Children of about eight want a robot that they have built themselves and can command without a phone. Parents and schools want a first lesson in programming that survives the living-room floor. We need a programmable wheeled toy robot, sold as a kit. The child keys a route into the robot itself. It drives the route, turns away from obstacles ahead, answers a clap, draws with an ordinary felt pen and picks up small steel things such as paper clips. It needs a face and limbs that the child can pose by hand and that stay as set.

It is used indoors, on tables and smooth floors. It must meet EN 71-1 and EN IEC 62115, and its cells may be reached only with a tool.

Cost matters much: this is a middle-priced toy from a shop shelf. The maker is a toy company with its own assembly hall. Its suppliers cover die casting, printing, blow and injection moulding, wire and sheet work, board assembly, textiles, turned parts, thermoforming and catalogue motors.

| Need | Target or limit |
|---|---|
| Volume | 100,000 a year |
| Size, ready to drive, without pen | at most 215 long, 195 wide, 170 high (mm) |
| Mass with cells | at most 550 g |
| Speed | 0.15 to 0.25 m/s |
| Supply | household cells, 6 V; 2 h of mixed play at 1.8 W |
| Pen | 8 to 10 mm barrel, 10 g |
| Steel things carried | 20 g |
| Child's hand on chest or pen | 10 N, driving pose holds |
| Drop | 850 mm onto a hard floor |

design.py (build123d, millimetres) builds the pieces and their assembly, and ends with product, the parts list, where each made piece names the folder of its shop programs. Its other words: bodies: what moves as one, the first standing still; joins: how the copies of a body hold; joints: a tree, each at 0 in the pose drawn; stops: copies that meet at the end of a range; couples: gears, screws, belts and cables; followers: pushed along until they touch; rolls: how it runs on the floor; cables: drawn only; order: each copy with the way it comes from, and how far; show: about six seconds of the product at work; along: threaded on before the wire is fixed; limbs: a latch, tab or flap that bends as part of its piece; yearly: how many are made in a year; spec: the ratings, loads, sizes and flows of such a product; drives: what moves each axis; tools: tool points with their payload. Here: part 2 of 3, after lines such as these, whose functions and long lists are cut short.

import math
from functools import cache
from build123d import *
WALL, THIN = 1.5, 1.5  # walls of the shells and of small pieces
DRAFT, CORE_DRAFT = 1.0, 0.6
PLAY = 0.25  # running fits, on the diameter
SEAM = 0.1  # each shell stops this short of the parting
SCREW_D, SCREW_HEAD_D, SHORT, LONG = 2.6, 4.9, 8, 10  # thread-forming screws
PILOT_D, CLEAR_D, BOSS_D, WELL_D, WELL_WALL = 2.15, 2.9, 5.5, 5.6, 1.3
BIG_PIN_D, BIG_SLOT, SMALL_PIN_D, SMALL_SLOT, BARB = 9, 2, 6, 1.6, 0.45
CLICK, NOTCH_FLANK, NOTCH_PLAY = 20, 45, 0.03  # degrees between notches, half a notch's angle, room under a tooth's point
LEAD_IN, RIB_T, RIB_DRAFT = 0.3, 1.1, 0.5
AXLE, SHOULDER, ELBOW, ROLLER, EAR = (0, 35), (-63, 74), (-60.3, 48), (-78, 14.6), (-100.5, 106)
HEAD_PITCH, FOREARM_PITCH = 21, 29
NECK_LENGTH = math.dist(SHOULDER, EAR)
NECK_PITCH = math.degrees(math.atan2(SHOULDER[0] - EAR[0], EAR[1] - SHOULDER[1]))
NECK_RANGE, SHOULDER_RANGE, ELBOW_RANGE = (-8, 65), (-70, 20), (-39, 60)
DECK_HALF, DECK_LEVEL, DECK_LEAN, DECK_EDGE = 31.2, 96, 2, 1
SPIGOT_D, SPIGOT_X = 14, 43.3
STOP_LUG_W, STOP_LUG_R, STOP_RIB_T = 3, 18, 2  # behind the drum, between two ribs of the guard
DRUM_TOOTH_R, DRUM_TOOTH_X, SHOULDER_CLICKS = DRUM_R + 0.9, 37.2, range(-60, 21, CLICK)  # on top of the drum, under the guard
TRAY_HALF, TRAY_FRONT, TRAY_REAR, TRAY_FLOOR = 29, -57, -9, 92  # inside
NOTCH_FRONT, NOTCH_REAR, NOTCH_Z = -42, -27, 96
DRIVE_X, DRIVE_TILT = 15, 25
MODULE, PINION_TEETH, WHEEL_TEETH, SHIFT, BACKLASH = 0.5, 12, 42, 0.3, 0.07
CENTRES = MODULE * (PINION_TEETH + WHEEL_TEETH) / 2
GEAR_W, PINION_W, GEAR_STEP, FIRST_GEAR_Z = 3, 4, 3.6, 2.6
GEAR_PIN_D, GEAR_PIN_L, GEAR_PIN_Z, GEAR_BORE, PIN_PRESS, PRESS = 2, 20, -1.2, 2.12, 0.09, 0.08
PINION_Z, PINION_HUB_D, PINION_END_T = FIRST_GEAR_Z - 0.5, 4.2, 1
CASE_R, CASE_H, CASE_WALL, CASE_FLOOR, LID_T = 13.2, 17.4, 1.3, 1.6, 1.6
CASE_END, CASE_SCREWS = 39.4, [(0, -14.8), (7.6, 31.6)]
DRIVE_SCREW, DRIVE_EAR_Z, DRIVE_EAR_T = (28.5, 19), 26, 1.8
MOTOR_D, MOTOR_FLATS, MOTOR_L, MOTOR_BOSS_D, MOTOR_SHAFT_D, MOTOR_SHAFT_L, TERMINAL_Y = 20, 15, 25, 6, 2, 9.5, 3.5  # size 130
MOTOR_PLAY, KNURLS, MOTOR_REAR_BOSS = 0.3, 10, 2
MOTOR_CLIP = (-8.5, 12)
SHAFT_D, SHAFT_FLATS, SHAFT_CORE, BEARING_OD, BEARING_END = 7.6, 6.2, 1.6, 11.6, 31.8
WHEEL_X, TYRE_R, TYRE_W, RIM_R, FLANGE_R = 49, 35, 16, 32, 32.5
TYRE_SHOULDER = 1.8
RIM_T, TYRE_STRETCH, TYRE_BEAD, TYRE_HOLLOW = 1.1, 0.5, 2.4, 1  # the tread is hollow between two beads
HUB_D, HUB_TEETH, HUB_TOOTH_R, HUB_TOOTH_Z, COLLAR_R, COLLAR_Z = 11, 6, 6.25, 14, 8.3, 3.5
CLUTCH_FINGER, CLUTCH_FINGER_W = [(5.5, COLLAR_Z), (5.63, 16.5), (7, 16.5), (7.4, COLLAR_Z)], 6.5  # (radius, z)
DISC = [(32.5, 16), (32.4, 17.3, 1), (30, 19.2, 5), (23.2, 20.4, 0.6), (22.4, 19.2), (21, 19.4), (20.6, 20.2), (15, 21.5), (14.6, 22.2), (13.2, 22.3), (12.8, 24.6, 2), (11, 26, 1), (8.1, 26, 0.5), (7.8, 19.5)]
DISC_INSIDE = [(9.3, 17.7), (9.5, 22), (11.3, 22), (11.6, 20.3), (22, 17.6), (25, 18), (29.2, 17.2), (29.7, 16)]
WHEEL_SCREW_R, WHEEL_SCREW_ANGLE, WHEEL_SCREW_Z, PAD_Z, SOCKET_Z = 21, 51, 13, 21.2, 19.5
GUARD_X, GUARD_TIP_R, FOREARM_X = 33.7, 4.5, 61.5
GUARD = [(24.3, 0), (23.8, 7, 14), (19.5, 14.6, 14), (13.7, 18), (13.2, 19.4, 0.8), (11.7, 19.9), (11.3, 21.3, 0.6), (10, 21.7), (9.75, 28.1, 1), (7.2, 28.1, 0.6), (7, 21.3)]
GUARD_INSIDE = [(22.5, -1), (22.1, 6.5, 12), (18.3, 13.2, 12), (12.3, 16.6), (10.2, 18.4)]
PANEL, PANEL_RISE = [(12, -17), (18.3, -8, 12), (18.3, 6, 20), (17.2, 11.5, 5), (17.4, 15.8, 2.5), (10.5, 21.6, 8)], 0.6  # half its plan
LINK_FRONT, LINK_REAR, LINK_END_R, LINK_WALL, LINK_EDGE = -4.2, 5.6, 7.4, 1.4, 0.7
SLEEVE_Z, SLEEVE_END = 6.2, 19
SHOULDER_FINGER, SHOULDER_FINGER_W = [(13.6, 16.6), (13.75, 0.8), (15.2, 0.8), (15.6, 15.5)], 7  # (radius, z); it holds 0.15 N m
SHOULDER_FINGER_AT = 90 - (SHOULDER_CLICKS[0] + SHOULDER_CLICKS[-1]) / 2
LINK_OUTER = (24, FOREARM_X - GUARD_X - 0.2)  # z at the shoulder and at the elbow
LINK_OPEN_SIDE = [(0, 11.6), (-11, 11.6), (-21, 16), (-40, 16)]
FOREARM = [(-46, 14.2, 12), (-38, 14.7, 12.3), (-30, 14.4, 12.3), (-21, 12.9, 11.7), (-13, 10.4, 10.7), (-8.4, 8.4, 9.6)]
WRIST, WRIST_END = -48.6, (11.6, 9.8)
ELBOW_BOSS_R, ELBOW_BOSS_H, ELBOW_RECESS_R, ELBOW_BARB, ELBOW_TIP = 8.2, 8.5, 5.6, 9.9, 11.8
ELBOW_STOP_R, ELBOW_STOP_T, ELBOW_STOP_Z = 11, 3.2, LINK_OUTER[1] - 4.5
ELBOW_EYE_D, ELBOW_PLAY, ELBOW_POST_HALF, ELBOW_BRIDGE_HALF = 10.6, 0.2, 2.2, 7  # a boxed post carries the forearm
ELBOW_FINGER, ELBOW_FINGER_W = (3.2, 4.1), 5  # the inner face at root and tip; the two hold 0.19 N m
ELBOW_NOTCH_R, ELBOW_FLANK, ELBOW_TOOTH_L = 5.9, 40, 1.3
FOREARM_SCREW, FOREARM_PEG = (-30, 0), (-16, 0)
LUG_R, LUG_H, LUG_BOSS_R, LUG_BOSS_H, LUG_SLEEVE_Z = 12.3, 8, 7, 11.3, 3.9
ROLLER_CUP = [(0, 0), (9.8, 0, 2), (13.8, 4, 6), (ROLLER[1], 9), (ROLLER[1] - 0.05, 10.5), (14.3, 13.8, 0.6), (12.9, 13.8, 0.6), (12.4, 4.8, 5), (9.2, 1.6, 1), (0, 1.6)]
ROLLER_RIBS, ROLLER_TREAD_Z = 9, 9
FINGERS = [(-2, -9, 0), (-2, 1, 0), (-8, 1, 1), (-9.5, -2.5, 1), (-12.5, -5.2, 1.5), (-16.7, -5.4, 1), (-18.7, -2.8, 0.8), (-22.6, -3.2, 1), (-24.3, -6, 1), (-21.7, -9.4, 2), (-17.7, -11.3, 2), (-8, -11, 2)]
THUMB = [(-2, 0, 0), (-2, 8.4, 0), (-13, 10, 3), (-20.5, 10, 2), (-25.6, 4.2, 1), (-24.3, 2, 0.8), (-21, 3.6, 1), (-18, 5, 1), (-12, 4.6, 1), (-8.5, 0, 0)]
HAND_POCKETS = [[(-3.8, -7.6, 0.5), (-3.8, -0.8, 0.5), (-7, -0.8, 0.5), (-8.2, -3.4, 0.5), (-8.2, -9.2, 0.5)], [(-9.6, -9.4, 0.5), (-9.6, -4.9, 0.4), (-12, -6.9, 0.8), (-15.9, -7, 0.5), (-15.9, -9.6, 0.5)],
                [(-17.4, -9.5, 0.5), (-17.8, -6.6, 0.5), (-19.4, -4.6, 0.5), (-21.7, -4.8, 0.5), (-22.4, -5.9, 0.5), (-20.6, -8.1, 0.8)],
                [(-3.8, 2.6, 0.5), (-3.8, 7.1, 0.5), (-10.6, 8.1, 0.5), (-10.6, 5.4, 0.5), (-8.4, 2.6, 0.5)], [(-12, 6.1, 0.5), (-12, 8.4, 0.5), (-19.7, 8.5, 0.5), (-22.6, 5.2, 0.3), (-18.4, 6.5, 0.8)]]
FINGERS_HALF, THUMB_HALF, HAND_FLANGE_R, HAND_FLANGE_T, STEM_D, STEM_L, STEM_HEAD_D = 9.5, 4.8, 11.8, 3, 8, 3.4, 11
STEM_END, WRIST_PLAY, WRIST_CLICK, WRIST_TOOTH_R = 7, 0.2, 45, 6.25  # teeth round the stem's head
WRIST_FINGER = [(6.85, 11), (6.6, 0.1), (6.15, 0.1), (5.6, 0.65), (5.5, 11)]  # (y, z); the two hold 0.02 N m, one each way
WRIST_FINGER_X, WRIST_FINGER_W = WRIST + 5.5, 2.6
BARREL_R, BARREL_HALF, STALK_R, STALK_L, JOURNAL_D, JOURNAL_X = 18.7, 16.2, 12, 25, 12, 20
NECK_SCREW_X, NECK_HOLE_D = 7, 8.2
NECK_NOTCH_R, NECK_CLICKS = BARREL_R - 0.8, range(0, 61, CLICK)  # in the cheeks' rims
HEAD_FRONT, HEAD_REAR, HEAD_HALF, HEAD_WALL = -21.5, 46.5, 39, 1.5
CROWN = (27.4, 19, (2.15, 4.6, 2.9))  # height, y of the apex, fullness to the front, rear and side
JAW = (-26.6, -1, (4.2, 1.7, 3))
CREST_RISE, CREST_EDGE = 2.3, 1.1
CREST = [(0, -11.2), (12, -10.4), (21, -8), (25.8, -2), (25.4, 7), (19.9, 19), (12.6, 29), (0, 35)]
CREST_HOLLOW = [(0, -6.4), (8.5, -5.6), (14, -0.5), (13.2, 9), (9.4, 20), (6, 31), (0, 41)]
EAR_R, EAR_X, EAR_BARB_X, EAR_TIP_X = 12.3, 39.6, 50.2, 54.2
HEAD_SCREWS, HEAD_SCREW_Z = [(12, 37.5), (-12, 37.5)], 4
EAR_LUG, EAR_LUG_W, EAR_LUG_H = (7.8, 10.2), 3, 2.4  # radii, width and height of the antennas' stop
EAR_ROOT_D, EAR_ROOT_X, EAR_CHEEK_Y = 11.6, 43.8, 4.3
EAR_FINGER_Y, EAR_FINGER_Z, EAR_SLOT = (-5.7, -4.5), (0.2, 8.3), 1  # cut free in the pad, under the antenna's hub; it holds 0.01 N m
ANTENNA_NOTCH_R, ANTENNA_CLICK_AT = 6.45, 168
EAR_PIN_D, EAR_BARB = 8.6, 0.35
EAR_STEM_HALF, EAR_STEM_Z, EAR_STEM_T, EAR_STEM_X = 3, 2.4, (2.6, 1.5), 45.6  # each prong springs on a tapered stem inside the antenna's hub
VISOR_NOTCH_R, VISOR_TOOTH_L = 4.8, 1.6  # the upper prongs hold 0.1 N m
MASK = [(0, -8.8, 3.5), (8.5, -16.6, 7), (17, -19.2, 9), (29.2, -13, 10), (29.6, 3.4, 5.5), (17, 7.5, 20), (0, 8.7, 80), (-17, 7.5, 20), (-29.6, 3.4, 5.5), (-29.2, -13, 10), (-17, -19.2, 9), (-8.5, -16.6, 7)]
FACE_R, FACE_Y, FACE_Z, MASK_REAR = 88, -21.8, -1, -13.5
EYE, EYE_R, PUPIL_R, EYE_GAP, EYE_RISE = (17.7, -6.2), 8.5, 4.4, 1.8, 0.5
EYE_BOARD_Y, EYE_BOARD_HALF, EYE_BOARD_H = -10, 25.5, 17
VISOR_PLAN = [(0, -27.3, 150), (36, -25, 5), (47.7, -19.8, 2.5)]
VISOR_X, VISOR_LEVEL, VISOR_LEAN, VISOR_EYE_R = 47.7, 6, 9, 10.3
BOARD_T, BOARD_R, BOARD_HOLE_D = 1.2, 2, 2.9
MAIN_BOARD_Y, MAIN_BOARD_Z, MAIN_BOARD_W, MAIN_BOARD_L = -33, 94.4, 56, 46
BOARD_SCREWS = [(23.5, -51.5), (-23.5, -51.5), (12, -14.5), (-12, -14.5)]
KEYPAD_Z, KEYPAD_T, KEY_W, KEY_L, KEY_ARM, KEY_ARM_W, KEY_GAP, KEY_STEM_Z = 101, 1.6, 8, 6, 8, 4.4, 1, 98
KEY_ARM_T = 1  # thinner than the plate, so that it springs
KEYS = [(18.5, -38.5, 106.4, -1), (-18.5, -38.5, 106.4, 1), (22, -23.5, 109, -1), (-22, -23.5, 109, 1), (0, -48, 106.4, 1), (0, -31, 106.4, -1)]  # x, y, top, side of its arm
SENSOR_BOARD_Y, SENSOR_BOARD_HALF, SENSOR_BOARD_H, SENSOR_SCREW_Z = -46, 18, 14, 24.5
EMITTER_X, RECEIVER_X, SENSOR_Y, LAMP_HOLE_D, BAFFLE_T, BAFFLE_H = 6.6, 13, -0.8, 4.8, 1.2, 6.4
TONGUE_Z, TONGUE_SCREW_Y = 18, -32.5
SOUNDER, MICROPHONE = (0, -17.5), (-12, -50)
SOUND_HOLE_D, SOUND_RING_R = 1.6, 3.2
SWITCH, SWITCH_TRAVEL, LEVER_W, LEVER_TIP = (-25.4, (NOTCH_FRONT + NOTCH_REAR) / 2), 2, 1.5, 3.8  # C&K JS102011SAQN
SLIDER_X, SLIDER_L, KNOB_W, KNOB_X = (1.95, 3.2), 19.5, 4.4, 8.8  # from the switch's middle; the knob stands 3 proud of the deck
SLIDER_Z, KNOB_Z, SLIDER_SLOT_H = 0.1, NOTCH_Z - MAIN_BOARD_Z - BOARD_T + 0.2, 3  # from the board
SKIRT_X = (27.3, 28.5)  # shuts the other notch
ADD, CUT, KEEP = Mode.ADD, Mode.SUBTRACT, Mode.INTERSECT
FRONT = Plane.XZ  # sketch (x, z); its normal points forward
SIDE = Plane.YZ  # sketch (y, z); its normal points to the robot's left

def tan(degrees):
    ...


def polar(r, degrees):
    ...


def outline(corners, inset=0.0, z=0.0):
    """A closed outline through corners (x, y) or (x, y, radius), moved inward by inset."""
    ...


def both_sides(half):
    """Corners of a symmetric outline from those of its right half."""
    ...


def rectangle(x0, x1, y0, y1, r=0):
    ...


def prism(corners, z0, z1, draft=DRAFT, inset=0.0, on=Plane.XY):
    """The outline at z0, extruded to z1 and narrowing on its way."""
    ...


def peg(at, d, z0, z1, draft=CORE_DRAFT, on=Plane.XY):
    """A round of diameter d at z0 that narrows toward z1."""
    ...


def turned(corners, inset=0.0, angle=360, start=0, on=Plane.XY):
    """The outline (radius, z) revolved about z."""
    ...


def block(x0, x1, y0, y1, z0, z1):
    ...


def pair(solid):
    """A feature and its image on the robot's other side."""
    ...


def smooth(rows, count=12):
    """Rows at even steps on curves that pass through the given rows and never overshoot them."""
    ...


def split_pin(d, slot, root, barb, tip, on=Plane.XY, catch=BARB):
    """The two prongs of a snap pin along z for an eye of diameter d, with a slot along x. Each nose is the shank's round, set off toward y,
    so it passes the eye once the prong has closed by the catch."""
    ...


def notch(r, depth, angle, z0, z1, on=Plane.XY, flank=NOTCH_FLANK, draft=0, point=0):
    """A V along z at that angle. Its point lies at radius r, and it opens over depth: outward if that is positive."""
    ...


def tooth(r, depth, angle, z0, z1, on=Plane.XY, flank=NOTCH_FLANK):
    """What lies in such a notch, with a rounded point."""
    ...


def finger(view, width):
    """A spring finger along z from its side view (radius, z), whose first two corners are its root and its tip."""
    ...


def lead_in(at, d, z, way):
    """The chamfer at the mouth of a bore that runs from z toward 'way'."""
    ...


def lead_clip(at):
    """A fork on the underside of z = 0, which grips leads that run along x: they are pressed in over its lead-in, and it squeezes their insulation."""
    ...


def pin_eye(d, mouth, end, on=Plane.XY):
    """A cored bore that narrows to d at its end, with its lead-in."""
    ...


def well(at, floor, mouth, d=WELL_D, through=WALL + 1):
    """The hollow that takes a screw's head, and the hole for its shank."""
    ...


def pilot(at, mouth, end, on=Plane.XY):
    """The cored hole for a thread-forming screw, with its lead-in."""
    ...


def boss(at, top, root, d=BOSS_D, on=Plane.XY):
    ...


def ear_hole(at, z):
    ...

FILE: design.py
# ================================================================ keypad and boards
def make_keypad():
    """Six keys on spring arms, in a plate that covers the main board."""
    top, board_top = KEYPAD_Z + KEYPAD_T, MAIN_BOARD_Z + BOARD_T
    with BuildPart() as keypad:
        with BuildSketch(Plane.XY.offset(KEYPAD_Z)):
            with Locations((0, MAIN_BOARD_Y)):
                RectangleRounded(2 * TRAY_HALF - 0.7, TRAY_REAR - TRAY_FRONT - 0.4, 2)
            with Locations((0, (NOTCH_FRONT + NOTCH_REAR) / 2)):
                Rectangle(2 * DECK_HALF - 0.4, NOTCH_REAR - NOTCH_FRONT - 0.6)
            for x, y, _, side in KEYS:
                for gap, mode in ((KEY_GAP, CUT), (0, ADD)):
                    with Locations((x, y)):
                        RectangleRounded(KEY_W + 2 * gap, KEY_L + 2 * gap, 0.8 + gap, mode=mode)
                    with Locations((x + side * (KEY_W + KEY_ARM) / 2, y)):
                        Rectangle(KEY_ARM, KEY_ARM_W + 2 * gap, mode=mode)
            with Locations(SOUNDER, MICROPHONE):
                Circle(SOUND_HOLE_D / 2, mode=CUT)
            with Locations(SOUNDER), PolarLocations(SOUND_RING_R, 6):
                Circle(SOUND_HOLE_D / 2, mode=CUT)
        extrude(amount=KEYPAD_T)
        for x, y, high, side in KEYS:
            cap = rectangle(x - KEY_W / 2, x + KEY_W / 2, y - KEY_L / 2, y + KEY_L / 2, 0.8)
            add(prism(cap, top, high, 2))
            add(prism(cap, KEYPAD_Z, high - THIN, 2, 1.3), mode=CUT)
            add(boss((x, y), KEY_STEM_Z, high - 1, 1.8))
            ends = sorted((x + side * KEY_W / 2, x + side * (KEY_W / 2 + KEY_ARM)))
            add(block(*ends, y - KEY_ARM_W / 2 - 0.1, y + KEY_ARM_W / 2 + 0.1, KEYPAD_Z + KEY_ARM_T, top + 0.1), mode=CUT)
        add([boss(at, board_top, KEYPAD_Z + 0.5, WELL_D + 2.2) for at in BOARD_SCREWS])
        add(prism(rectangle(*SKIRT_X, NOTCH_FRONT - 1, NOTCH_REAR + 0.5), KEYPAD_Z, board_top + 0.2, RIB_DRAFT))
        add([well(at, board_top + THIN, top + 1, WELL_D - 0.2) for at in BOARD_SCREWS], mode=CUT)
    return keypad.part


def make_switch_slider():
    """The power switch's knob, on a plate that shuts its notch; x runs outward from the switch's middle, z up from the board."""
    top = KEYPAD_Z - MAIN_BOARD_Z - BOARD_T - 0.2
    with BuildPart() as slider:
        add(prism(rectangle(*SLIDER_X, -SLIDER_L / 2, SLIDER_L / 2), SLIDER_Z, top, RIB_DRAFT))
        add(prism(rectangle(SLIDER_X[1] - 0.8, KNOB_X, -KNOB_W / 2, KNOB_W / 2, 0.6), KNOB_Z, top, RIB_DRAFT))
        add(block(0, KNOB_X - THIN, -(LEVER_W + 0.1) / 2, (LEVER_W + 0.1) / 2, 0, SLIDER_SLOT_H), mode=CUT)
    return slider.part


def board(width, length, holes):
    with BuildPart() as bare:
        with BuildSketch():
            RectangleRounded(width, length, BOARD_R)
            with Locations(*holes):
                Circle(BOARD_HOLE_D / 2, mode=CUT)
        extrude(amount=BOARD_T)
    return bare.part


MAIN_HOLES = [(x, y - MAIN_BOARD_Y) for x, y in BOARD_SCREWS]
SENSOR_BOARD_Z = TONGUE_Z + THIN + 0.1 + SENSOR_BOARD_H / 2
SENSOR_HOLES, EYE_HOLES = [(0, SENSOR_SCREW_Z - SENSOR_BOARD_Z)], [(EYE[0], 0), (-EYE[0], 0)]


def make_main_board():
    return board(MAIN_BOARD_W, MAIN_BOARD_L, MAIN_HOLES)


def make_sensor_board():
    return board(2 * SENSOR_BOARD_HALF, SENSOR_BOARD_H, SENSOR_HOLES)


def make_sensor_baffle():
    """Two dark fins keep the emitters' light off the receivers; z = 0 lies on the board."""
    fin_x = (EMITTER_X + RECEIVER_X) / 2 + 0.2
    with BuildPart() as baffle:
        add(prism(rectangle(-fin_x - 0.8, fin_x + 0.8, SENSOR_Y - 4, SENSOR_Y + 3.5, 1), 0, BAFFLE_T))
        add(pair(prism(rectangle(fin_x - 0.7, fin_x + 0.7, SENSOR_Y - 2.4, SENSOR_Y + 1.7), BAFFLE_T - 0.1, BAFFLE_H)))
        add([*pair(peg((EMITTER_X, SENSOR_Y), LAMP_HOLE_D, 0, BAFFLE_T, 0)), ear_hole(SENSOR_HOLES[0], 0)], mode=CUT)
    return baffle.part


def make_eye_board():
    return board(2 * EYE_BOARD_HALF, EYE_BOARD_H, EYE_HOLES)


# ================================================================ drive units
def teeth(count, shift, turn):
    """An involute spur gear's outline; with turn 0 a tooth stands on the y axis."""
    involute = lambda a: math.tan(a) - a
    pressure, pitch = math.radians(20), MODULE * count / 2
    base, tip, root = pitch * math.cos(pressure), pitch + MODULE * (1 + shift), pitch - MODULE * (1.25 - shift)
    half = lambda r: math.degrees((math.pi / 2 + 2 * shift * math.tan(pressure) - BACKLASH / MODULE) / count + involute(pressure) - involute(math.acos(min(base / r, 1))))
    start, edges = max(base, root), []
    for k in range(count):
        at = 90 + (k + turn) * 360 / count
        rise, fall = ([polar(r, at + side * half(r)) for r in (start, (start + tip) / 2, tip)] for side in (-1, 1))
        feet = [polar(root, a) for a in (at - half(root), at + half(root), at + 360 / count - half(root))]
        edges += [Edge.make_line(feet[0], rise[0])] if root < base else []
        edges += [Edge.make_three_point_arc(*rise), Edge.make_line(rise[2], fall[2]), Edge.make_three_point_arc(*fall[::-1])]
        edges += [Edge.make_line(fall[0], feet[1])] if root < base else []
        edges.append(Edge.make_line(feet[1], feet[2]))
    return Face(Wire(edges))


def spur_wheel():
    """The large wheel of a stage, its web thinned on both sides."""
    wheel = Solid.extrude(teeth(WHEEL_TEETH, -SHIFT, 0.5), (0, 0, GEAR_W))
    return wheel.cut(*(turned([(4.3, z), (8.2, z), (7.9, z + depth), (4.6, z + depth)]) for z, depth in ((0, 0.6), (GEAR_W, -0.6))))


def make_pinion():
    """It is pressed on until the shaft's end meets the shoulder in its hub."""
    depth, bore = MOTOR_SHAFT_L - PINION_Z, MOTOR_SHAFT_D - PRESS
    with BuildPart() as pinion:
        extrude(teeth(PINION_TEETH, SHIFT, 0), amount=PINION_W, dir=(0, 0, 1))
        add(peg((0, 0), PINION_HUB_D, PINION_W, depth + PINION_END_T))
        add([peg((0, 0), bore, 0, depth, 0), peg((0, 0), 1.1, depth, depth + PINION_END_T, 0), lead_in((0, 0), bore, 0, 1)], mode=CUT)
    return pinion.part


def make_compound_gear():
    with BuildPart() as gear:
        add(spur_wheel())
        extrude(Pos(0, 0, GEAR_W) * teeth(PINION_TEETH, SHIFT, 0), amount=PINION_W, dir=(0, 0, 1))
        Hole(GEAR_BORE / 2)
        add(lead_in((0, 0), GEAR_BORE, 0, 1), mode=CUT)
    return gear.part


OUTPUT_Z = FIRST_GEAR_Z + 3 * GEAR_STEP
SHAFT_WHEEL_Z = WHEEL_X - DRIVE_X - OUTPUT_Z  # the tyre's inner side, along the output shaft
SHAFT_SPLIT_Z, HUB_END_Z = SHAFT_WHEEL_Z + 3, SHAFT_WHEEL_Z + DISC_INSIDE[0][1] - 0.3


def shaft_radius(z):
    """The journal tapers like the cored bores of lid and hub."""
    return SHAFT_D / 2 + (HUB_END_Z - z) * tan(CORE_DRAFT)


def shaft_flats(play, low):
    """What the two flats leave, from low to the hub's end."""
    return prism(rectangle(-SHAFT_FLATS / 2 - play, SHAFT_FLATS / 2 + play, -7, 7), HUB_END_Z + 0.1, low, -CORE_DRAFT)


def make_output_shaft():
    collar, shoulder, barb = CASE_H - OUTPUT_Z - 0.2, HUB_END_Z + 0.15, SHAFT_WHEEL_Z + SOCKET_Z + 0.15
    r, flats_from, pin_end = SHAFT_D / 2, SHAFT_WHEEL_Z - RIM_T - 0.6, GEAR_PIN_Z + GEAR_PIN_L - OUTPUT_Z + 0.5
    with BuildPart() as shaft:
        add(spur_wheel())
        add(turned([(0, 1), (r + 1.4, 1), (r + 1.4, collar), (shaft_radius(collar), collar), (shaft_radius(shoulder - 0.5), shoulder - 0.5), (r - 0.5, shoulder), (0, shoulder)]))
        add(block(-6, 6, -6, 6, flats_from, barb).cut(shaft_flats(0, flats_from), block(-SHAFT_FLATS / 2, SHAFT_FLATS / 2, -7, 7, HUB_END_Z, barb)), mode=CUT)
        add(block(-r, r, -SMALL_SLOT / 2, SMALL_SLOT / 2, SHAFT_SPLIT_Z, barb), mode=CUT)
        add(split_pin(SHAFT_FLATS, SMALL_SLOT, shoulder - 0.2, barb, barb + 5.5))
        add([peg((0, 0), GEAR_BORE, 0, pin_end, 0), lead_in((0, 0), GEAR_BORE, 0, 1), peg((0, 0), SHAFT_CORE, pin_end, SHAFT_WHEEL_Z)], mode=CUT)  # its inner end runs on the gear pin, and shuts that in
    return shaft.part


MOTOR_AT, PIN_A, PIN_B = (0, 2 * CENTRES), (0, CENTRES), (0, 0)
CASE = rectangle(-CASE_R, CASE_R, -CASE_R, CASE_END, CASE_R - 0.5)
EAR_PLANE = Plane((0, 0, 0), x_dir=(*polar(1, -DRIVE_TILT), 0), z_dir=(*polar(1, 90 - DRIVE_TILT), 0))  # level in the robot
HOOK_W, HOOK_Y, HOOK_Z, SHUT_OFF = 4.4, MOTOR_D / 2 + 0.1, -MOTOR_L - MOTOR_PLAY, 3


def drive_ear_hole():
    return EAR_PLANE * ear_hole((DRIVE_SCREW[1], DRIVE_X - DRIVE_SCREW[0]), DRIVE_EAR_Z - AXLE[1])


def hook_windows():
    """The steel that forms the hooks' barbs reaches them through the floor."""
    view = [(HOOK_Y - 2.2 - (CASE_FLOOR - HOOK_Z) * tan(SHUT_OFF), CASE_FLOOR), (HOOK_Y + 0.3, CASE_FLOOR), (HOOK_Y + 0.3, 0.5), (HOOK_Y, HOOK_Z), (HOOK_Y - 2.2, HOOK_Z)]
    return hooks(view, 0.1)


def hooks(view, wider=0.0):
    """A side view on each side of the motor, narrowing toward the barb."""
    taper = prism(both_sides([(HOOK_W / 2 + wider + (z - HOOK_Z) * tan(SHUT_OFF), z) for z in (3, -30)]), -20, 20, 0, on=FRONT)
    return [Pos(*MOTOR_AT) * Rot(0, 0, a) * (prism(view, -5, 5, 0, on=SIDE) & taper) for a in (0, 180)]


def pin_seat(at):
    """Three flats grip a gear pin; they crush where a round hole would crack the boss."""
    flats = prism([polar(GEAR_PIN_D - PIN_PRESS, a) for a in (90, 210, 330)], GEAR_PIN_Z, 8, 0)
    return Pos(*at) * (peg((0, 0), GEAR_PIN_D + 0.15, GEAR_PIN_Z, 8, 0) & flats)


def make_gear_case():
    seats = ((PIN_A, FIRST_GEAR_Z - 0.2), (PIN_B, FIRST_GEAR_Z + GEAR_STEP - 0.2))  # each pin's boss ends under its first gear
    with BuildPart() as case:
        add(prism(CASE, CASE_H, 0, CORE_DRAFT))
        add(prism(CASE, CASE_H, CASE_FLOOR, CORE_DRAFT, CASE_WALL), mode=CUT)
        add([peg(CASE_SCREWS[0], BOSS_D + 0.5, CASE_H, CASE_H - 10), boss(CASE_SCREWS[1], CASE_H, 0.5)])
        add([boss(at, *ends, 4.5) for at, top in seats for ends in ((top, 1), (GEAR_PIN_Z - 1, 0.5))] + lead_clip(MOTOR_CLIP))
        level = DRIVE_EAR_Z - AXLE[1]
        ear = prism(rectangle(10, DRIVE_SCREW[1] + 4, level - 0.03, level + DRIVE_EAR_T + 0.04), CASE_H, DRIVE_SCREW[0] - DRIVE_X - 4, CORE_DRAFT)
        add(Rot(0, 0, -DRIVE_TILT) * ear - prism(CASE, CASE_H, 0, CORE_DRAFT, 0.7))
        add(drive_ear_hole(), mode=CUT)
        add(pair(prism(rectangle(MOTOR_FLATS / 2 + 0.12, MOTOR_FLATS / 2 + 1.6, MOTOR_AT[1] - 6, MOTOR_AT[1] + 6), 0.5, -8, CORE_DRAFT)))
        add(hooks([(HOOK_Y + 0.3, 0.5), (HOOK_Y + 1.7, 0.5), (HOOK_Y + 1.3, HOOK_Z - 2.3), (HOOK_Y + 0.3, HOOK_Z - 2.3), (HOOK_Y - 0.8, HOOK_Z - 0.5), (HOOK_Y - 0.8, HOOK_Z), (HOOK_Y, HOOK_Z)]))
        add([w & block(-9, 9, 0, 50, -1, 3) for w in hook_windows()], mode=CUT)
        add([peg(MOTOR_AT, MOTOR_BOSS_D + 0.12, -1, 3, 0), pin_seat(PIN_A), pin_seat(PIN_B)], mode=CUT)
        add([lead_in(MOTOR_AT, MOTOR_BOSS_D + 0.12, 0, 1), *(lead_in(at, GEAR_PIN_D + 0.2, top, -1) for at, top in seats)], mode=CUT)
        add([pilot(CASE_SCREWS[0], CASE_H, CASE_H - 8.4), pilot(CASE_SCREWS[1], CASE_H, CASE_FLOOR + 1)], mode=CUT)
    return case.part


def make_gear_lid():
    """z = 0 lies on the case's rim."""
    with BuildPart() as lid:
        with BuildSketch():
            add(Face(outline(CASE)))
            with Locations(CASE_SCREWS[0]):
                Circle(BOSS_D / 2 + 0.5)
            with Locations(*CASE_SCREWS):
                Circle(CLEAR_D / 2, mode=CUT)
        extrude(amount=LID_T)
        add(pair(prism(rectangle(CASE_R - CASE_WALL - 1.2, CASE_R - CASE_WALL - 0.1, 2 * CENTRES - 6, 2 * CENTRES - 1), 0, -2, 3)))  # lugs that locate it
        add([boss((0, 0), BEARING_END - CASE_H, 1, BEARING_OD - 0.05), boss(PIN_A, LID_T + 1, 1, 5), boss(PIN_A, -0.4, 1, 4.6)])
        add([peg(PIN_A, GEAR_BORE, -1, GEAR_PIN_Z + GEAR_PIN_L - CASE_H + 0.3, 0), lead_in(PIN_A, GEAR_BORE + 0.2, -0.4, 1)], mode=CUT)
        add(pin_eye(2 * shaft_radius(BEARING_END - OUTPUT_Z) + PLAY, 0, BEARING_END - CASE_H), mode=CUT)
    return lid.part


def make_motor_can():
    with BuildPart() as can:
        with BuildSketch():
            Circle(MOTOR_D / 2)
            Rectangle(MOTOR_FLATS, MOTOR_D, mode=KEEP)
        extrude(amount=-MOTOR_L)
        add([peg((0, 0), MOTOR_BOSS_D, 0, CASE_FLOOR, 0), peg((0, 0), 10, -MOTOR_L, -MOTOR_L - MOTOR_REAR_BOSS, 0)])
        add([block(-MOTOR_FLATS / 2 - 1.6, -MOTOR_FLATS / 2, y - 0.2, y + 0.2, -MOTOR_L + 0.5, -MOTOR_L + 3) for y in (-TERMINAL_Y, TERMINAL_Y)])
        add(block(-MOTOR_FLATS / 2 - 1.4, -MOTOR_FLATS / 2, -2, 2, -MOTOR_L + 0.5, -MOTOR_L + 3))  # capacitor
        add([peg((0, 0), 13.4, -19, -3, 0), peg((0, 0), MOTOR_SHAFT_D + 0.06, -MOTOR_L - MOTOR_REAR_BOSS, 2, 0)], mode=CUT)
    return can.part


def make_motor_rotor():
    """The shaft's rear end lies open in its bearing: an anvil backs it there while the pinion is pressed on."""
    with BuildPart() as rotor:
        add([peg((0, 0), MOTOR_SHAFT_D, -MOTOR_L - MOTOR_REAR_BOSS, MOTOR_SHAFT_L, 0), peg((0, 0), 12.8, -18.8, -3.2, 0)])
        flute = [(MOTOR_SHAFT_D / 2 - 0.12, 0), (MOTOR_SHAFT_D / 2 + 0.1, -0.22), (MOTOR_SHAFT_D / 2 + 0.1, 0.22)]
        add([Rot(0, 0, 360 / KNURLS * k) * prism(flute, PINION_Z, MOTOR_SHAFT_L, 0) for k in range(KNURLS)], mode=CUT)  # straight knurl
    return rotor.part


def make_gear_pin():
    with BuildPart() as pin:
        Cylinder(GEAR_PIN_D / 2, GEAR_PIN_L, align=(Align.CENTER, Align.CENTER, Align.MIN))
        chamfer(pin.edges().filter_by(GeomType.CIRCLE), 0.2)
    return pin.part


# ================================================================ wheels
HUB_L = HUB_END_Z - SHAFT_WHEEL_Z
WHEEL_ANGLES = [WHEEL_SCREW_ANGLE + 120 * k for k in range(3)]
WHEEL_SCREWS = [polar(WHEEL_SCREW_R, a) for a in WHEEL_ANGLES]
LUG_ANGLES = [a + side * 42 - 12 for a in WHEEL_ANGLES for side in (-1, 1)]


def make_tyre():
    """It is stretched over the rim, and drawn at its moulded size"""
    bore = RIM_R - TYRE_STRETCH
    with BuildPart() as tyre:
        with BuildSketch(Plane.XZ) as section:
            with BuildLine():
                crown = ThreePointArc((TYRE_R - 0.8, 0.1), (TYRE_R, TYRE_W / 2), (TYRE_R - 0.8, TYRE_W - 0.1))
                bead = [(bore, 0.1), (bore, TYRE_BEAD), (bore + TYRE_HOLLOW, TYRE_BEAD + 2 * TYRE_HOLLOW)]
                Polyline(crown @ 0, *bead, *((r, TYRE_W - z) for r, z in bead[::-1]), crown @ 1)
            make_face()
            fillet(section.vertices().group_by(Axis.X)[-1], TYRE_SHOULDER)
        revolve(axis=Axis.Z)
    return tyre.part


def make_clutch_hub():
    """It sits on the shaft's flats, and drives the rim by its teeth."""
    with BuildPart() as hub:
        add(peg((0, 0), HUB_D, HUB_L, -RIM_T))
        add([tooth(HUB_TOOTH_R, -1, WHEEL_SCREW_ANGLE + 360 / HUB_TEETH * k, HUB_TOOTH_Z, HUB_L) for k in range(HUB_TEETH)])
        add(pin_eye(SHAFT_D + 0.2, -RIM_T, HUB_L) & Pos(0, 0, -SHAFT_WHEEL_Z) * shaft_flats(0.1, SHAFT_WHEEL_Z - 3), mode=CUT)
    return hub.part


def make_wheel_rim():
    """The inner half of a wheel: flange, drum and the clutch's fingers."""
    top = DISC[0][1]
    with BuildPart() as rim:
        add(turned([(0, -RIM_T), (FLANGE_R - 0.3, -RIM_T), (FLANGE_R, 0), (RIM_R, 0), (RIM_R - 0.16, top), (RIM_R - RIM_T - 0.04, top), (RIM_R - RIM_T - 0.2, 0), (COLLAR_R, 0), (COLLAR_R - 0.1, COLLAR_Z), (0, COLLAR_Z)]))
        add([turned([(RIM_R, -RIM_T), (FLANGE_R + 0.6, -RIM_T), (FLANGE_R + 0.8, 0), (RIM_R, 0)], angle=24, start=a) for a in LUG_ANGLES])
        add([boss(at, WHEEL_SCREW_Z, -0.5) for at in WHEEL_SCREWS])
        add([Rot(0, 0, a + 60) * prism(rectangle(COLLAR_R - 1, RIM_R - 1, -RIB_T / 2, RIB_T / 2), -0.5, COLLAR_Z - 0.3, RIB_DRAFT) for a in WHEEL_ANGLES])
        add([Rot(0, 0, a) * finger(CLUTCH_FINGER, CLUTCH_FINGER_W) for a in WHEEL_ANGLES])
        add([notch(HUB_TOOTH_R, -1, a, HUB_TOOTH_Z - 0.1, HUB_L) for a in WHEEL_ANGLES], mode=CUT)
        add([pilot(at, WHEEL_SCREW_Z, 0) for at in WHEEL_SCREWS], mode=CUT)
        add(peg((0, 0), HUB_D + 0.2 - 2 * (HUB_L - COLLAR_Z) * tan(CORE_DRAFT), COLLAR_Z, -RIM_T), mode=CUT)
    return rim.part


def make_wheel_disc():
    floor = DISC_INSIDE[0][1]
    with BuildPart() as disc:
        add(turned([*DISC, (0, SOCKET_Z), (0, floor), *DISC_INSIDE]))
        add([turned([(31, DISC[0][1]), (FLANGE_R + 1.1, DISC[0][1]), (FLANGE_R + 0.9, 17.4, 0.6), (31, 17.8)], angle=24, start=a) for a in LUG_ANGLES])
        for angle, at in zip(WHEEL_ANGLES, WHEEL_SCREWS):
            pad = prism([(16.4, -3.2, 2.5), (31, -6.2, 1.5), (31, 6.2, 1.5), (16.4, 3.2, 2.5)], 17.5, PAD_Z + 1, 6)
            add(Rot(0, 0, angle) * (pad & turned([(13, 20.6), (22, 18.3), (31.4, 17.6), (30.6, 19.8, 2), (26.5, PAD_Z, 4), (13, PAD_Z + 0.8)])))
            add(boss(at, WHEEL_SCREW_Z, 19.3, WELL_D + 2.4))
            add([turned([(22, 19.4), (28.5, 18.6), (29, 22), (22, 22)], angle=22, start=angle + start) for start in (30, 68)], mode=CUT)
            add([Rot(0, 0, angle + a) * prism([(15.2, 21), (20.2, 19.8), (20.2, 23), (15.2, 23)], -0.3, 0.3, 0, on=Plane.XZ) for a in (38, 82)], mode=CUT)  # panel lines
        add([well(at, WHEEL_SCREW_Z + THIN, 24, WELL_D - 0.1) for at in WHEEL_SCREWS], mode=CUT)
        add(pin_eye(SHAFT_FLATS, floor, SOCKET_Z), mode=CUT)
    return disc.part


# ================================================================ arms (the left one; the right one is its image)
ELBOW_AT = (ELBOW[0] - SHOULDER[0], ELBOW[1] - SHOULDER[1])
LUG_AT = polar(math.dist(ROLLER, ELBOW), math.degrees(math.atan2(ROLLER[1] - ELBOW[1], ROLLER[0] - ELBOW[0])) - FOREARM_PITCH)

ELBOW_SLEEVE_Z = FOREARM_X - GUARD_X - ELBOW_BARB + 0.15
ELBOW_STOP = rectangle(LINK_END_R - 0.8, ELBOW_STOP_R, 0, ELBOW_STOP_T)  # a lug that the stretched forearm meets
ELBOW_STOP_PLACE = Pos(*ELBOW_AT) * Rot(0, 0, 180 + FOREARM_PITCH + ELBOW_RANGE[1] + math.degrees(math.acos(-FOREARM[-1][0] / ELBOW_STOP_R)))


def link_form(inset, low=None):
    """The link from shoulder to elbow, splayed outward; its plan, cut by its front view."""
    bar = prism(rectangle(LINK_FRONT, LINK_REAR, ELBOW_AT[1], -3), 0, 30, CORE_DRAFT, inset - 0.2)
    end = peg(ELBOW_AT, 2 * (LINK_END_R - inset + 0.2), 0, 30)
    view = [*(LINK_OPEN_SIDE if low is None else [(0, low), (-40, low)]), (-40, LINK_OUTER[1] - inset), (-18.5, LINK_OUTER[1] - inset), (-7.4, LINK_OUTER[0] - 0.5 - inset), (0, LINK_OUTER[0] - 0.5 - inset)]
    link = (bar.fuse(end) & prism(view, -20, 20, 0, on=SIDE)).solid()
    if inset:
        return link
    outside = [e for f in link.faces() if f.normal_at().Z > 0.8 for e in f.edges()]
    return link.fillet(LINK_EDGE, [e for e in outside if e.geom_type != GeomType.LINE or abs((e % 0.5).X) < 0.5])


def guard_cut():
    """The guard is open toward the elbow, between two rounded tips."""
    view = [(-8, -2), (-8, -0.6), (-16.6, 1.2, GUARD_TIP_R), (-15.8, 9, 10), (-13, 14.5, 10), (-8.6, 19.5), (-8.4, 22), (-32, 22), (-32, -2)]
    return prism(view, -30, 30, 0, on=SIDE) - peg((0, 0), 2 * GUARD[5][0] + 0.5, 15, 30, 2)


def guard_room():
    return turned([*GUARD_INSIDE, (0, GUARD_INSIDE[-1][1]), (0, -1)])


def make_left_upper_arm():
    """Guard, boss and link in one; z runs outward from the guard's rim."""
    floor = GUARD[-1][1]
    guard = [*GUARD, (0, floor), (0, 0)]
    with BuildPart() as arm:
        add(turned(guard))
        add(turned([*GUARD[:4], (GUARD[5][0], GUARD[3][1]), (GUARD[5][0], 0)], -PANEL_RISE) & prism(both_sides(PANEL), 1, 20, 3) - peg((0, 0), 2 * GUARD[3][0] - 0.4, 0, 30, 0))
        add([guard_room(), guard_cut()], mode=CUT)
        add(link_form(0) - peg((0, 0), 16.4, 0, 30, 0))
        add(link_form(LINK_WALL, 2) - turned([(0, 0), (8, 0), (8, GUARD_INSIDE[-1][1]), (9.2, GUARD_INSIDE[-1][1]), (9.6, 30), (0, 30)]), mode=CUT)
        add(peg((0, 0), SPIGOT_D + PLAY + 2 * LINK_WALL, SLEEVE_Z, SLEEVE_END, -DRAFT))
        add(peg(ELBOW_AT, 2 * ELBOW_NOTCH_R + 2, ELBOW_SLEEVE_Z, LINK_OUTER[1] - 0.5, -CORE_DRAFT))
        for limit, faces in zip(SHOULDER_RANGE, ((STOP_LUG_W, STOP_LUG_W + STOP_RIB_T), (-STOP_RIB_T, 0))):  # stop ribs
            stop = prism(rectangle(STOP_LUG_R - 2.6, 25, *(SEAM + y for y in faces)), 1.5, 19, -RIB_DRAFT, 0.04)
            add(Rot(0, 0, -limit) * stop & turned([*GUARD[:4], (0, 18), (0, 0)], 0.6))
        add(Rot(0, 0, SHOULDER_FINGER_AT) * finger(SHOULDER_FINGER, SHOULDER_FINGER_W))
        add(notch(DRUM_TOOTH_R, -1, SHOULDER_FINGER_AT, DRUM_TOOTH_X - GUARD_X + 0.2, 0.7), mode=CUT)
        add(ELBOW_STOP_PLACE * prism(ELBOW_STOP, ELBOW_STOP_Z, LINK_OUTER[1] - 0.4))
        add([pin_eye(SPIGOT_D + PLAY - 2 * (SLEEVE_END - SPIGOT_X + GUARD_X) * tan(CORE_DRAFT), SLEEVE_Z, SLEEVE_END), pin_eye(BIG_PIN_D, SLEEVE_END, floor)], mode=CUT)
        flutes = [notch(ELBOW_NOTCH_R, -0.9, 90 + FOREARM_PITCH + a, ELBOW_SLEEVE_Z, LINK_OUTER[1], flank=ELBOW_FLANK, draft=-RIB_DRAFT) for a in range(0, 360, CLICK)]
        add([Pos(*ELBOW_AT) * bore for bore in (pin_eye(ELBOW_EYE_D, LINK_OUTER[1], ELBOW_SLEEVE_Z), *flutes)], mode=CUT)
    return arm.part


def make_right_upper_arm():
    return image(make_left_upper_arm())


def image(piece):
    with BuildPart() as other:
        add(piece)
        mirror(about=Plane.YZ, mode=Mode.REPLACE)
    return other.part


@cache
def forearm_form(inset):
    """Half a forearm on z = 0: a band along the seam and a crowned cheek."""
    def section(x, half, thick):
        half, thick, band = half - inset, thick - inset, 0.66 * thick - inset * 0.4
        foot, crease = (x, half + 0.27 * 2, -2), (x, half - 0.27 * band, band)
        other = lambda p: (p[0], -p[1], p[2])
        return Wire([Edge.make_line(foot, crease), Edge.make_three_point_arc(crease, (x, 0, thick), other(crease)), Edge.make_line(other(crease), other(foot)), Edge.make_line(other(foot), foot)])

    rows = [(FOREARM[0][0] - 4, *FOREARM[0][1:]), *FOREARM[1:-1], (FOREARM[-1][0] + 1, FOREARM[-1][1] - 0.4, FOREARM[-1][2] - 0.2)]
    body = Solid.make_loft([section(*r) for r in smooth(rows, 7)])
    nose = Solid.make_loft([section(WRIST - 1, WRIST_END[0] - 1, WRIST_END[1] - 0.9), section(FOREARM[0][0] + 2.6, FOREARM[0][1] + 2.6, FOREARM[0][2] + 2.2)], ruled=True)
    ends = prism(rectangle(WRIST + inset, FOREARM[-1][0] - inset, -30, 30), -1 if inset else 0, 20)
    return (body & ends).cut(block(WRIST - 0.9, FOREARM[0][0] + 2.5, -20, 20, -1.5, 20) - nose).solid()


def wrist_collar():
    return prism(rectangle(WRIST + 0.5, WRIST + STEM_L - 0.35, -STEM_HEAD_D / 2 - 0.5, STEM_HEAD_D / 2 + 0.5), 0, 12, -CORE_DRAFT)


def wrist_bore():
    return peg((0, 0), STEM_D + WRIST_PLAY, WRIST - 1, WRIST + STEM_L, 0, SIDE)


def elbow_pocket():
    return prism(rectangle(FOREARM[-1][0] - 4, -ELBOW_RECESS_R - 1.2, -3.8, 3.8, 1), -1, ELBOW_BOSS_H - 3.8)


def lug_form(inset):
    return Pos(*LUG_AT) * turned([(0, -inset), (LUG_R - inset, -inset), (LUG_R - 0.4 - inset, LUG_H - inset, 4.5 - inset), (0, LUG_H - inset)])


def elbow_pin():
    """A boxed post that bears along the whole eye, and on each side of it a finger with a tooth and a barb."""
    r, half, (root, tip) = (ELBOW_EYE_D - ELBOW_PLAY) / 2, ELBOW_FINGER_W / 2, ELBOW_FINGER
    thick, barb = r + ELBOW_BARB * tan(CORE_DRAFT), ELBOW_EYE_D / 2 + BARB
    post = turned([(0, 0), (thick, 0), (r, 0.4 - ELBOW_BARB), (r - 0.4, -ELBOW_BARB), (0, -ELBOW_BARB)])
    bay = prism(rectangle(-half - 1, half + 1, ELBOW_POST_HALF, 9), 0, -ELBOW_TIP, -RIB_DRAFT)
    spring = turned([(0, 0), (thick, 0), (r, -ELBOW_BARB), (barb, -ELBOW_BARB), (barb, -ELBOW_BARB - 0.3), (r - 0.1, -ELBOW_TIP), (0, -ELBOW_TIP)])
    spring &= finger([(root, 0), (tip, -ELBOW_TIP), (9, -ELBOW_TIP), (9, 0)], ELBOW_FINGER_W)
    spring = spring.fuse(tooth(ELBOW_NOTCH_R, -0.9, 0, -ELBOW_BARB, ELBOW_TOOTH_L - ELBOW_BARB, flank=ELBOW_FLANK))
    return [post.cut(bay, Rot(0, 0, 180) * bay), *(Rot(0, 0, a) * spring for a in (90, 270))]


def elbow_core():
    return prism(rectangle(-3.5, 3.5, -1, 1, 0.6), -ELBOW_BARB, 2.2, RIB_DRAFT)


def make_left_outer_forearm():
    """x runs back along the forearm to the elbow, z outward from the seam."""
    with BuildPart() as half:
        add([forearm_form(0), lug_form(0), Pos(*LUG_AT) * turned([(0, LUG_H - 1), (LUG_BOSS_R + 0.3, LUG_H - 1), (LUG_BOSS_R, LUG_BOSS_H, 0.8), (0, LUG_BOSS_H)])])
        add(turned([(0, 0), (ELBOW_BOSS_R + 0.15, 0), (ELBOW_BOSS_R, ELBOW_BOSS_H, 0.9), (0, ELBOW_BOSS_H)]))
        add(prism(rectangle(FOREARM[-1][0] - 1, -3, -ELBOW_BRIDGE_HALF, ELBOW_BRIDGE_HALF), 0, ELBOW_BOSS_H - 3))
        add(turned([(0, ELBOW_BOSS_H - 4.6), (ELBOW_RECESS_R - 0.5, ELBOW_BOSS_H - 4.6, 0.6), (ELBOW_RECESS_R, ELBOW_BOSS_H + 1), (0, ELBOW_BOSS_H + 1)]), mode=CUT)
        add(forearm_form(WALL).cut(wrist_collar(), boss(FOREARM_SCREW, 0, 15), boss(FOREARM_PEG, 0, 15, 3.6)), mode=CUT)
        add((lug_form(THIN) & prism(rectangle(-60, 0, -60, -FOREARM[1][1] + 0.5), -2, 12)) - boss(LUG_AT, LUG_SLEEVE_Z, 12, SMALL_PIN_D + 3.4), mode=CUT)
        add(elbow_pocket(), mode=CUT)
        add(peg(FOREARM_PEG, 2.4, 0, -2.5, 2))
        add(elbow_pin())
        add([Pos(WRIST_FINGER_X, 0) * Rot(0, 0, a) * finger(WRIST_FINGER, WRIST_FINGER_W) & forearm_form(WALL / 3) for a in (90, 270)])
        add([elbow_core(), wrist_bore(), pilot(FOREARM_SCREW, 0, 10), Pos(*LUG_AT) * pin_eye(SMALL_PIN_D + PLAY, LUG_BOSS_H, LUG_SLEEVE_Z)], mode=CUT)
    return half.part


def make_right_outer_forearm():
    return image(make_left_outer_forearm())


def make_inner_forearm():
    """The same on both arms, since it is symmetric about its axis."""
    with BuildPart() as half:
        add(forearm_form(0))
        add(forearm_form(WALL).cut(wrist_collar(), boss(FOREARM_SCREW, 0, 15, 6.4 + 2 * WELL_WALL), boss(FOREARM_PEG, 0, 15, 5)), mode=CUT)
        add([wrist_bore(), well(FOREARM_SCREW, THIN, 14, 6.4), peg(FOREARM_PEG, 2.5, 0, 8.5)], mode=CUT)
    return half.part


def make_hand():
    """x runs back along the forearm from the wrist; the fingers lie toward -y."""
    web = THIN / 2
    with BuildPart() as hand:
        for x0, x1, d in ((-HAND_FLANGE_T, 0, 2 * HAND_FLANGE_R), (STEM_L + 0.1, STEM_END, STEM_HEAD_D)):
            add(peg((0, 0), d, x0, x1, 0, SIDE) & prism([(x0, 0), (x0 + 0.25, -15), (x1 - 0.25, -15), (x1, 0), (x1 - 0.25, 15), (x0 + 0.25, 15)], -15, 15, 0, on=FRONT))
        add(peg((0, 0), STEM_D, -1, STEM_L + 1, 0, SIDE))
        add([tooth(WRIST_TOOTH_R, -1.1, a, STEM_L + 0.7, STEM_END - 0.2, SIDE) for a in range(0, 360, WRIST_CLICK)])
        for side in (1, -1):
            within = peg((0, 0), 2 * HAND_FLANGE_R - 0.6, -HAND_FLANGE_T - 0.1, 0, 0, SIDE).fuse(peg((0, 0), 2 * HAND_FLANGE_R - 0.6, -HAND_FLANGE_T - 0.1, -30, -38, SIDE))
            add([prism(FINGERS, 0, side * FINGERS_HALF, 1.5) & within, prism(THUMB, 0, side * THUMB_HALF, 1.5)])
            add([prism(pocket, side * web, side * 12, -DRAFT) for pocket in HAND_POCKETS], mode=CUT)
        add(block(0, STEM_L + 0.1, -0.7, 0.7, -STEM_D / 2 - 0.1, STEM_D / 2 + 0.1), mode=CUT)  # cores the stem out
    return hand.part


def make_roller():
    """z runs outward from the cup's base."""
    barb = LUG_SLEEVE_Z - LUG_BOSS_H - 2 * PLAY
    with BuildPart() as roller:
        add(turned(ROLLER_CUP))
        vane = [(2, 1), (9.4, 1), (13.2, 5), (13.4, 12.6), (12, 12.6), (2, 3.6)]
        thin = prism(both_sides([(0.65, 0), (0.5, 14)]), 0, 15, 0, on=SIDE)
        add([Rot(0, 0, 28 + 360 / ROLLER_RIBS * k) * (prism(vane, -1, 1, 0, on=FRONT) & thin) for k in range(ROLLER_RIBS)])
        add(boss((0, 0), 4, 1, SMALL_PIN_D))
        add(split_pin(SMALL_PIN_D + PLAY, SMALL_SLOT, 0, barb, barb - 2.8))
        add(peg((0, 0), SMALL_SLOT, 0, 5, 0), mode=CUT)
    return roller.part


# ================================================================ neck and head
def make_neck():
    """Half a barrel between two cheeks, and the stalk that carries the head."""
    with BuildPart() as neck:
        add(peg((0, 0), 2 * BARREL_R, -BARREL_HALF, BARREL_HALF, 0, SIDE) & cheeks(0))
        add(peg((0, 0), 2 * STALK_R + 0.5, 0, STALK_L))
        room = [peg((0, 0), 2 * (BARREL_R - WALL), -BARREL_HALF, BARREL_HALF, 0, SIDE) & cheeks(WALL), peg((0, 0), 2 * (STALK_R - WALL) + 0.5, 0, STALK_L - WALL)]
        add([*room, cheeks(WALL) & block(-20, 20, -20, 20, -20, 1.5)], mode=CUT)
        add(pair(peg((0, 0), JOURNAL_D, BARREL_HALF - 1, JOURNAL_X, 0, SIDE)))
        add(pair(peg((0, 0), JOURNAL_D - 2 * WALL, BARREL_HALF - 0.2, JOURNAL_X + 1, -DRAFT, SIDE)), mode=CUT)
        add([notch(NECK_NOTCH_R, 1.2, -NECK_PITCH - q, -20, 20, SIDE) for q in NECK_CLICKS], mode=CUT)
        add(pair(boss((NECK_SCREW_X, 0), STALK_L - SHORT + 1, STALK_L - 1, BOSS_D - 0.5)))
        add([*pair(pilot((NECK_SCREW_X, 0), STALK_L, STALK_L - SHORT)), peg((0, 0), NECK_HOLE_D, STALK_L - 3, STALK_L + 1, 0)], mode=CUT)
    return neck.part


def cheeks(inset):
    """The barrel's ends lean in from its axis, for draft."""
    x, lean = BARREL_HALF - inset, 20 * tan(CORE_DRAFT)
    flank = [(x + lean, -20), (x - lean, 20)] if inset else [(x - lean, -20), (x, 0), (x - lean, 20)]
    return prism(both_sides(flank), -20, 20, 0, on=FRONT)


@cache
def dome(form, inset):
    """Half the head: plan sections that shrink toward the apex."""
    (height, apex, fullness), wires = form, []
    way = math.copysign(1, height)
    for k in range(12):
        rise = math.sin(math.radians(8 * k - 1.5 * (k == 11))) if k else -inset / 40
        z = (abs(height) - inset) * rise
        shrink = [(1 - max(rise, 0) ** n) ** (1 / n) for n in fullness]
        lean = inset + z * tan(1.5)
        front, rear = apex + (HEAD_FRONT + lean - apex) * shrink[0], apex + (HEAD_REAR - lean - apex) * shrink[1]
        half, widest = (HEAD_HALF - lean) * shrink[2], front + (rear - front) / 3
        points = []
        for a in range(0, 360, 15):
            s, c = polar(1, a)
            depth, n = (rear - widest, 2.3) if s > 0 else (front - widest, 3)
            r = (abs(c) ** n + abs(s) ** n) ** (-1 / n)
            points.append((half * r * c, widest + depth * r * abs(s), way * z))
        wires.append(Wire([Edge.make_spline(points, periodic=True, parameters=list(range(25)))]))
    return Solid.make_loft(wires)


def ear_bosses(inset, side):
    """Half a round pad on each side of the head."""
    pad = peg((0, 0), 2 * (EAR_R - inset), 26, EAR_X + 1, 0, SIDE)
    flank = [(EAR_X - inset, -side * inset / 2), (EAR_X - inset - 20 * tan(CORE_DRAFT), side * 20)]
    return pair(pad & prism(both_sides(flank), -20, 20, 0, on=FRONT))


def ear_pins(side):
    """Each half of the head carries one prong of each split pin; the upper one's tooth clicks in the visor's eye.
    The antenna turns on three stiff cheeks beside the stems, and clicks on a fourth, which stands on the pad's finger."""
    taper, (thick, thin) = (EAR_ROOT_X - EAR_X) * tan(CORE_DRAFT), EAR_STEM_T
    prong = max(split_pin(EAR_PIN_D, BIG_SLOT, EAR_STEM_X, EAR_BARB_X, EAR_TIP_X, SIDE, EAR_BARB), key=lambda s: side * s.center().Z)
    view = [(EAR_X - 0.6, 0), (EAR_STEM_X + 0.3, 0), (EAR_STEM_X + 0.3, thin), (EAR_X - 0.6, thick)]
    prong = prong.fuse(prism([(x, side * (EAR_STEM_Z + t)) for x, t in view], -EAR_STEM_HALF, EAR_STEM_HALF, 0, on=FRONT))
    root = turned([(0, EAR_X - 0.6), (EAR_ROOT_D / 2 + taper, EAR_X - 0.6), (EAR_ROOT_D / 2, EAR_ROOT_X - LEAD_IN), (EAR_ROOT_D / 2 - LEAD_IN, EAR_ROOT_X), (0, EAR_ROOT_X)], on=SIDE)
    rear = root & prism(rectangle(0, 60, EAR_CHEEK_Y, 9), 0, side * 9)
    front = rear.mirror(Plane.XZ)
    if side > 0:
        prong = prong.fuse(tooth(VISOR_NOTCH_R, -0.8, 90, EAR_BARB_X - VISOR_TOOTH_L, EAR_BARB_X, SIDE))
        front = (root & block(0, 60, *EAR_FINGER_Y, EAR_FINGER_Z[0], 2.6)).fuse(tooth(ANTENNA_NOTCH_R, -0.95, ANTENNA_CLICK_AT, EAR_X + 2, EAR_ROOT_X - LEAD_IN, SIDE))
    return [s for part in (prong, rear, front) for s in pair(part)]


def ear_slots():
    """They cut a finger free in each pad."""
    (front, rear), (tip, root), wall = EAR_FINGER_Y, EAR_FINGER_Z, (EAR_X - HEAD_WALL - 1, EAR_X + 1)
    slots = [prism(rectangle(*wall, y, y + EAR_SLOT), 0, root, RIB_DRAFT) for y in (front - EAR_SLOT, rear)]
    return [s for slot in (*slots, block(*wall, front - 0.1, rear + 0.1, -1, tip)) for s in pair(slot)]


def ear_ribs(side):
    """They brace the pins' roots against the dome."""
    return [brace for y in (-1.8, 1.8) for brace in pair(prism(rectangle(EAR_X - 6, EAR_X, y - 0.5, y + 0.5), side * 0.3, side * 26, -0.5))]


def mask_opening():
    return prism(MASK, 12, 30, 0, -0.15, FRONT)


NECK_SEAT = Plane(Rot(NECK_PITCH - HEAD_PITCH, 0, 0) * Pos(0, 0, STALK_L - NECK_LENGTH))  # in the head's frame


@cache
def crown_form(inset):
    return dome(CROWN, inset).fuse(*ear_bosses(inset, 1))


@cache
def jaw_form(inset):
    return dome(JAW, inset).cut(prism(rectangle(-50, 50, -50, 70), inset, -30, 0, on=NECK_SEAT)).fuse(*ear_bosses(inset, -1))


def oval(half, z0, z1, grow):
    """A wall through a smooth symmetric outline, which is so much larger at z1."""
    points = both_sides(half)
    middle = Vector(0, (half[0][1] + half[-1][1]) / 2)
    spread = lambda p, by: p + (p - middle).normalized() * by
    return Solid.make_loft([Wire([Edge.make_spline([spread(Vector(p), by) + Vector(0, 0, z) for p in points], periodic=True, parameters=list(range(len(points) + 1)))]) for z, by in ((z0, -grow / 2), (z1, grow / 2))], ruled=True)


def make_head_top():
    with BuildPart() as crest:
        add(dome(CROWN, -CREST_RISE))
        add(oval(CREST, 10, 34, -3), mode=KEEP)
        add(oval(CREST_HOLLOW, 9, 38, 3), mode=CUT)
        fillet([e for e in crest.edges() if e.length > 20 and e.bounding_box().min.Z > 12], CREST_EDGE)
    with BuildPart() as top:
        add([crown_form(0), crest.part])
        add(crown_form(HEAD_WALL).cut(*(boss(at, HEAD_SCREW_Z, 32, WELL_D + 2 * WELL_WALL) for at in HEAD_SCREWS), *ear_ribs(1)), mode=CUT)
        add(ear_slots(), mode=CUT)
        add(ear_pins(1) + pair(prism(rectangle(EAR_X - 0.6, EAR_X + EAR_LUG_H, *EAR_LUG), 0, EAR_LUG_W)))
        add([mask_opening(), *(well(at, HEAD_SCREW_Z + THIN, 32) for at in HEAD_SCREWS)], mode=CUT)
    return top.part


def jaw_holes():
    """Holes for the neck's screws and the eyes' lead, cored along the pull."""
    y = NECK_SEAT.from_local_coords((0, 0, HEAD_WALL / 2)).Y
    return [prism(rectangle(x - w / 2, x + w / 2, y - w / 2 - 0.3, y + w / 2 + 0.3, w / 2 - 0.1), -32, -10, 0) for x, w in ((NECK_SCREW_X, CLEAR_D), (-NECK_SCREW_X, CLEAR_D), (0, NECK_HOLE_D))]


def make_head_bottom():
    y, x = EYE_BOARD_Y, EYE_BOARD_HALF
    post = prism(rectangle(x - 1.6, x + 1.7, y - 1.5, y + BOARD_T + 1.5), 0, -30, -0.5)
    slot = prism(rectangle(x - 3, x + 0.2, y - 0.12, y + BOARD_T + 0.12), EYE[1] - EYE_BOARD_H / 2, 2, -0.5)
    with BuildPart() as bottom:
        add(jaw_form(0))
        add(jaw_form(HEAD_WALL).cut(*(boss(at, HEAD_SCREW_Z, -30) for at in HEAD_SCREWS), *pair(post), *ear_ribs(-1)), mode=CUT)
        add([boss(at, HEAD_SCREW_Z, -0.5) for at in HEAD_SCREWS] + ear_pins(-1))
        add([mask_opening(), *pair(slot), *jaw_holes(), *(pilot(at, HEAD_SCREW_Z, HEAD_SCREW_Z - SHORT) for at in HEAD_SCREWS)], mode=CUT)
    return bottom.part


def face_ball(inset):
    """The face is part of a sphere; z points forward from the ear axis."""
    return Solid.make_sphere(FACE_R - inset, Plane((0, FACE_Z, -FACE_Y - FACE_R), x_dir=(0, 0, -1), z_dir=(0, 1, 0)))


EYES = [EYE, (-EYE[0], EYE[1])]


def eye_arcs(gap, z0, z1):
    """Each eye is a ring in two arcs."""
    ring = turned([(PUPIL_R - gap, z0), (EYE_R + gap, z0), (EYE_R + gap - 0.1, z1), (PUPIL_R - gap + 0.1, z1)])
    arcs = ring.cut(Rot(0, 0, 3) * block(-12, 12, -EYE_GAP / 2 + gap, EYE_GAP / 2 - gap, 0, 30))
    return [s for a in arcs.solids() for s in pair(Pos(*EYE) * a)]


def make_face_mask():
    with BuildPart() as mask:
        add(prism(MASK, -MASK_REAR, 25, CORE_DRAFT) & face_ball(0))
        add((prism(MASK, -MASK_REAR - 1, 25, CORE_DRAFT, 1.2) & face_ball(THIN)).cut(*(boss(at, -EYE_BOARD_Y, 25) for at in EYES)), mode=CUT)
        add([boss(at, -EYE_BOARD_Y, -MASK_REAR + 1) for at in EYES])
        add([*eye_arcs(0.15, 15.5, 24), *(pilot(at, -EYE_BOARD_Y, -EYE_BOARD_Y + 8) for at in EYES)], mode=CUT)
    return mask.part


def make_eye_lens():
    """Four light-guiding arcs on a backing, which lies behind the mask."""
    with BuildPart() as lens:
        add([peg(at, 2 * EYE_R + 1.3, 10, 25, DRAFT) for at in EYES])
        add(prism(rectangle(-EYE[0], EYE[0], EYE[1] + 1.4, EYE[1] + 5.6), 10, 25))
        add(face_ball(THIN + 0.05), mode=KEEP)
        add(face_ball(THIN + 1.3), mode=CUT)
        add([(arc & face_ball(-EYE_RISE)) - face_ball(THIN + 0.6) for arc in eye_arcs(0, 15, 24)])
        add([(boss(at, -EYE_BOARD_Y + 0.1, 24, BOSS_D + 2.6) & face_ball(THIN + 0.6)) for at in EYES])
        add([boss(at, -EYE_BOARD_Y, 25, BOSS_D + 0.3) for at in EYES], mode=CUT)
    return lens.part


def visor_form(inset):
    """The visor's plan, leaning forward toward its top."""
    plan = lambda z: both_sides([(x, y + (VISOR_LEVEL - z) * tan(VISOR_LEAN), r) for x, y, r in VISOR_PLAN] + [(VISOR_X + 0.5, 30)])
    return Solid.make_loft([outline(plan(z), inset, z) for z in (-26, 14)], ruled=True)
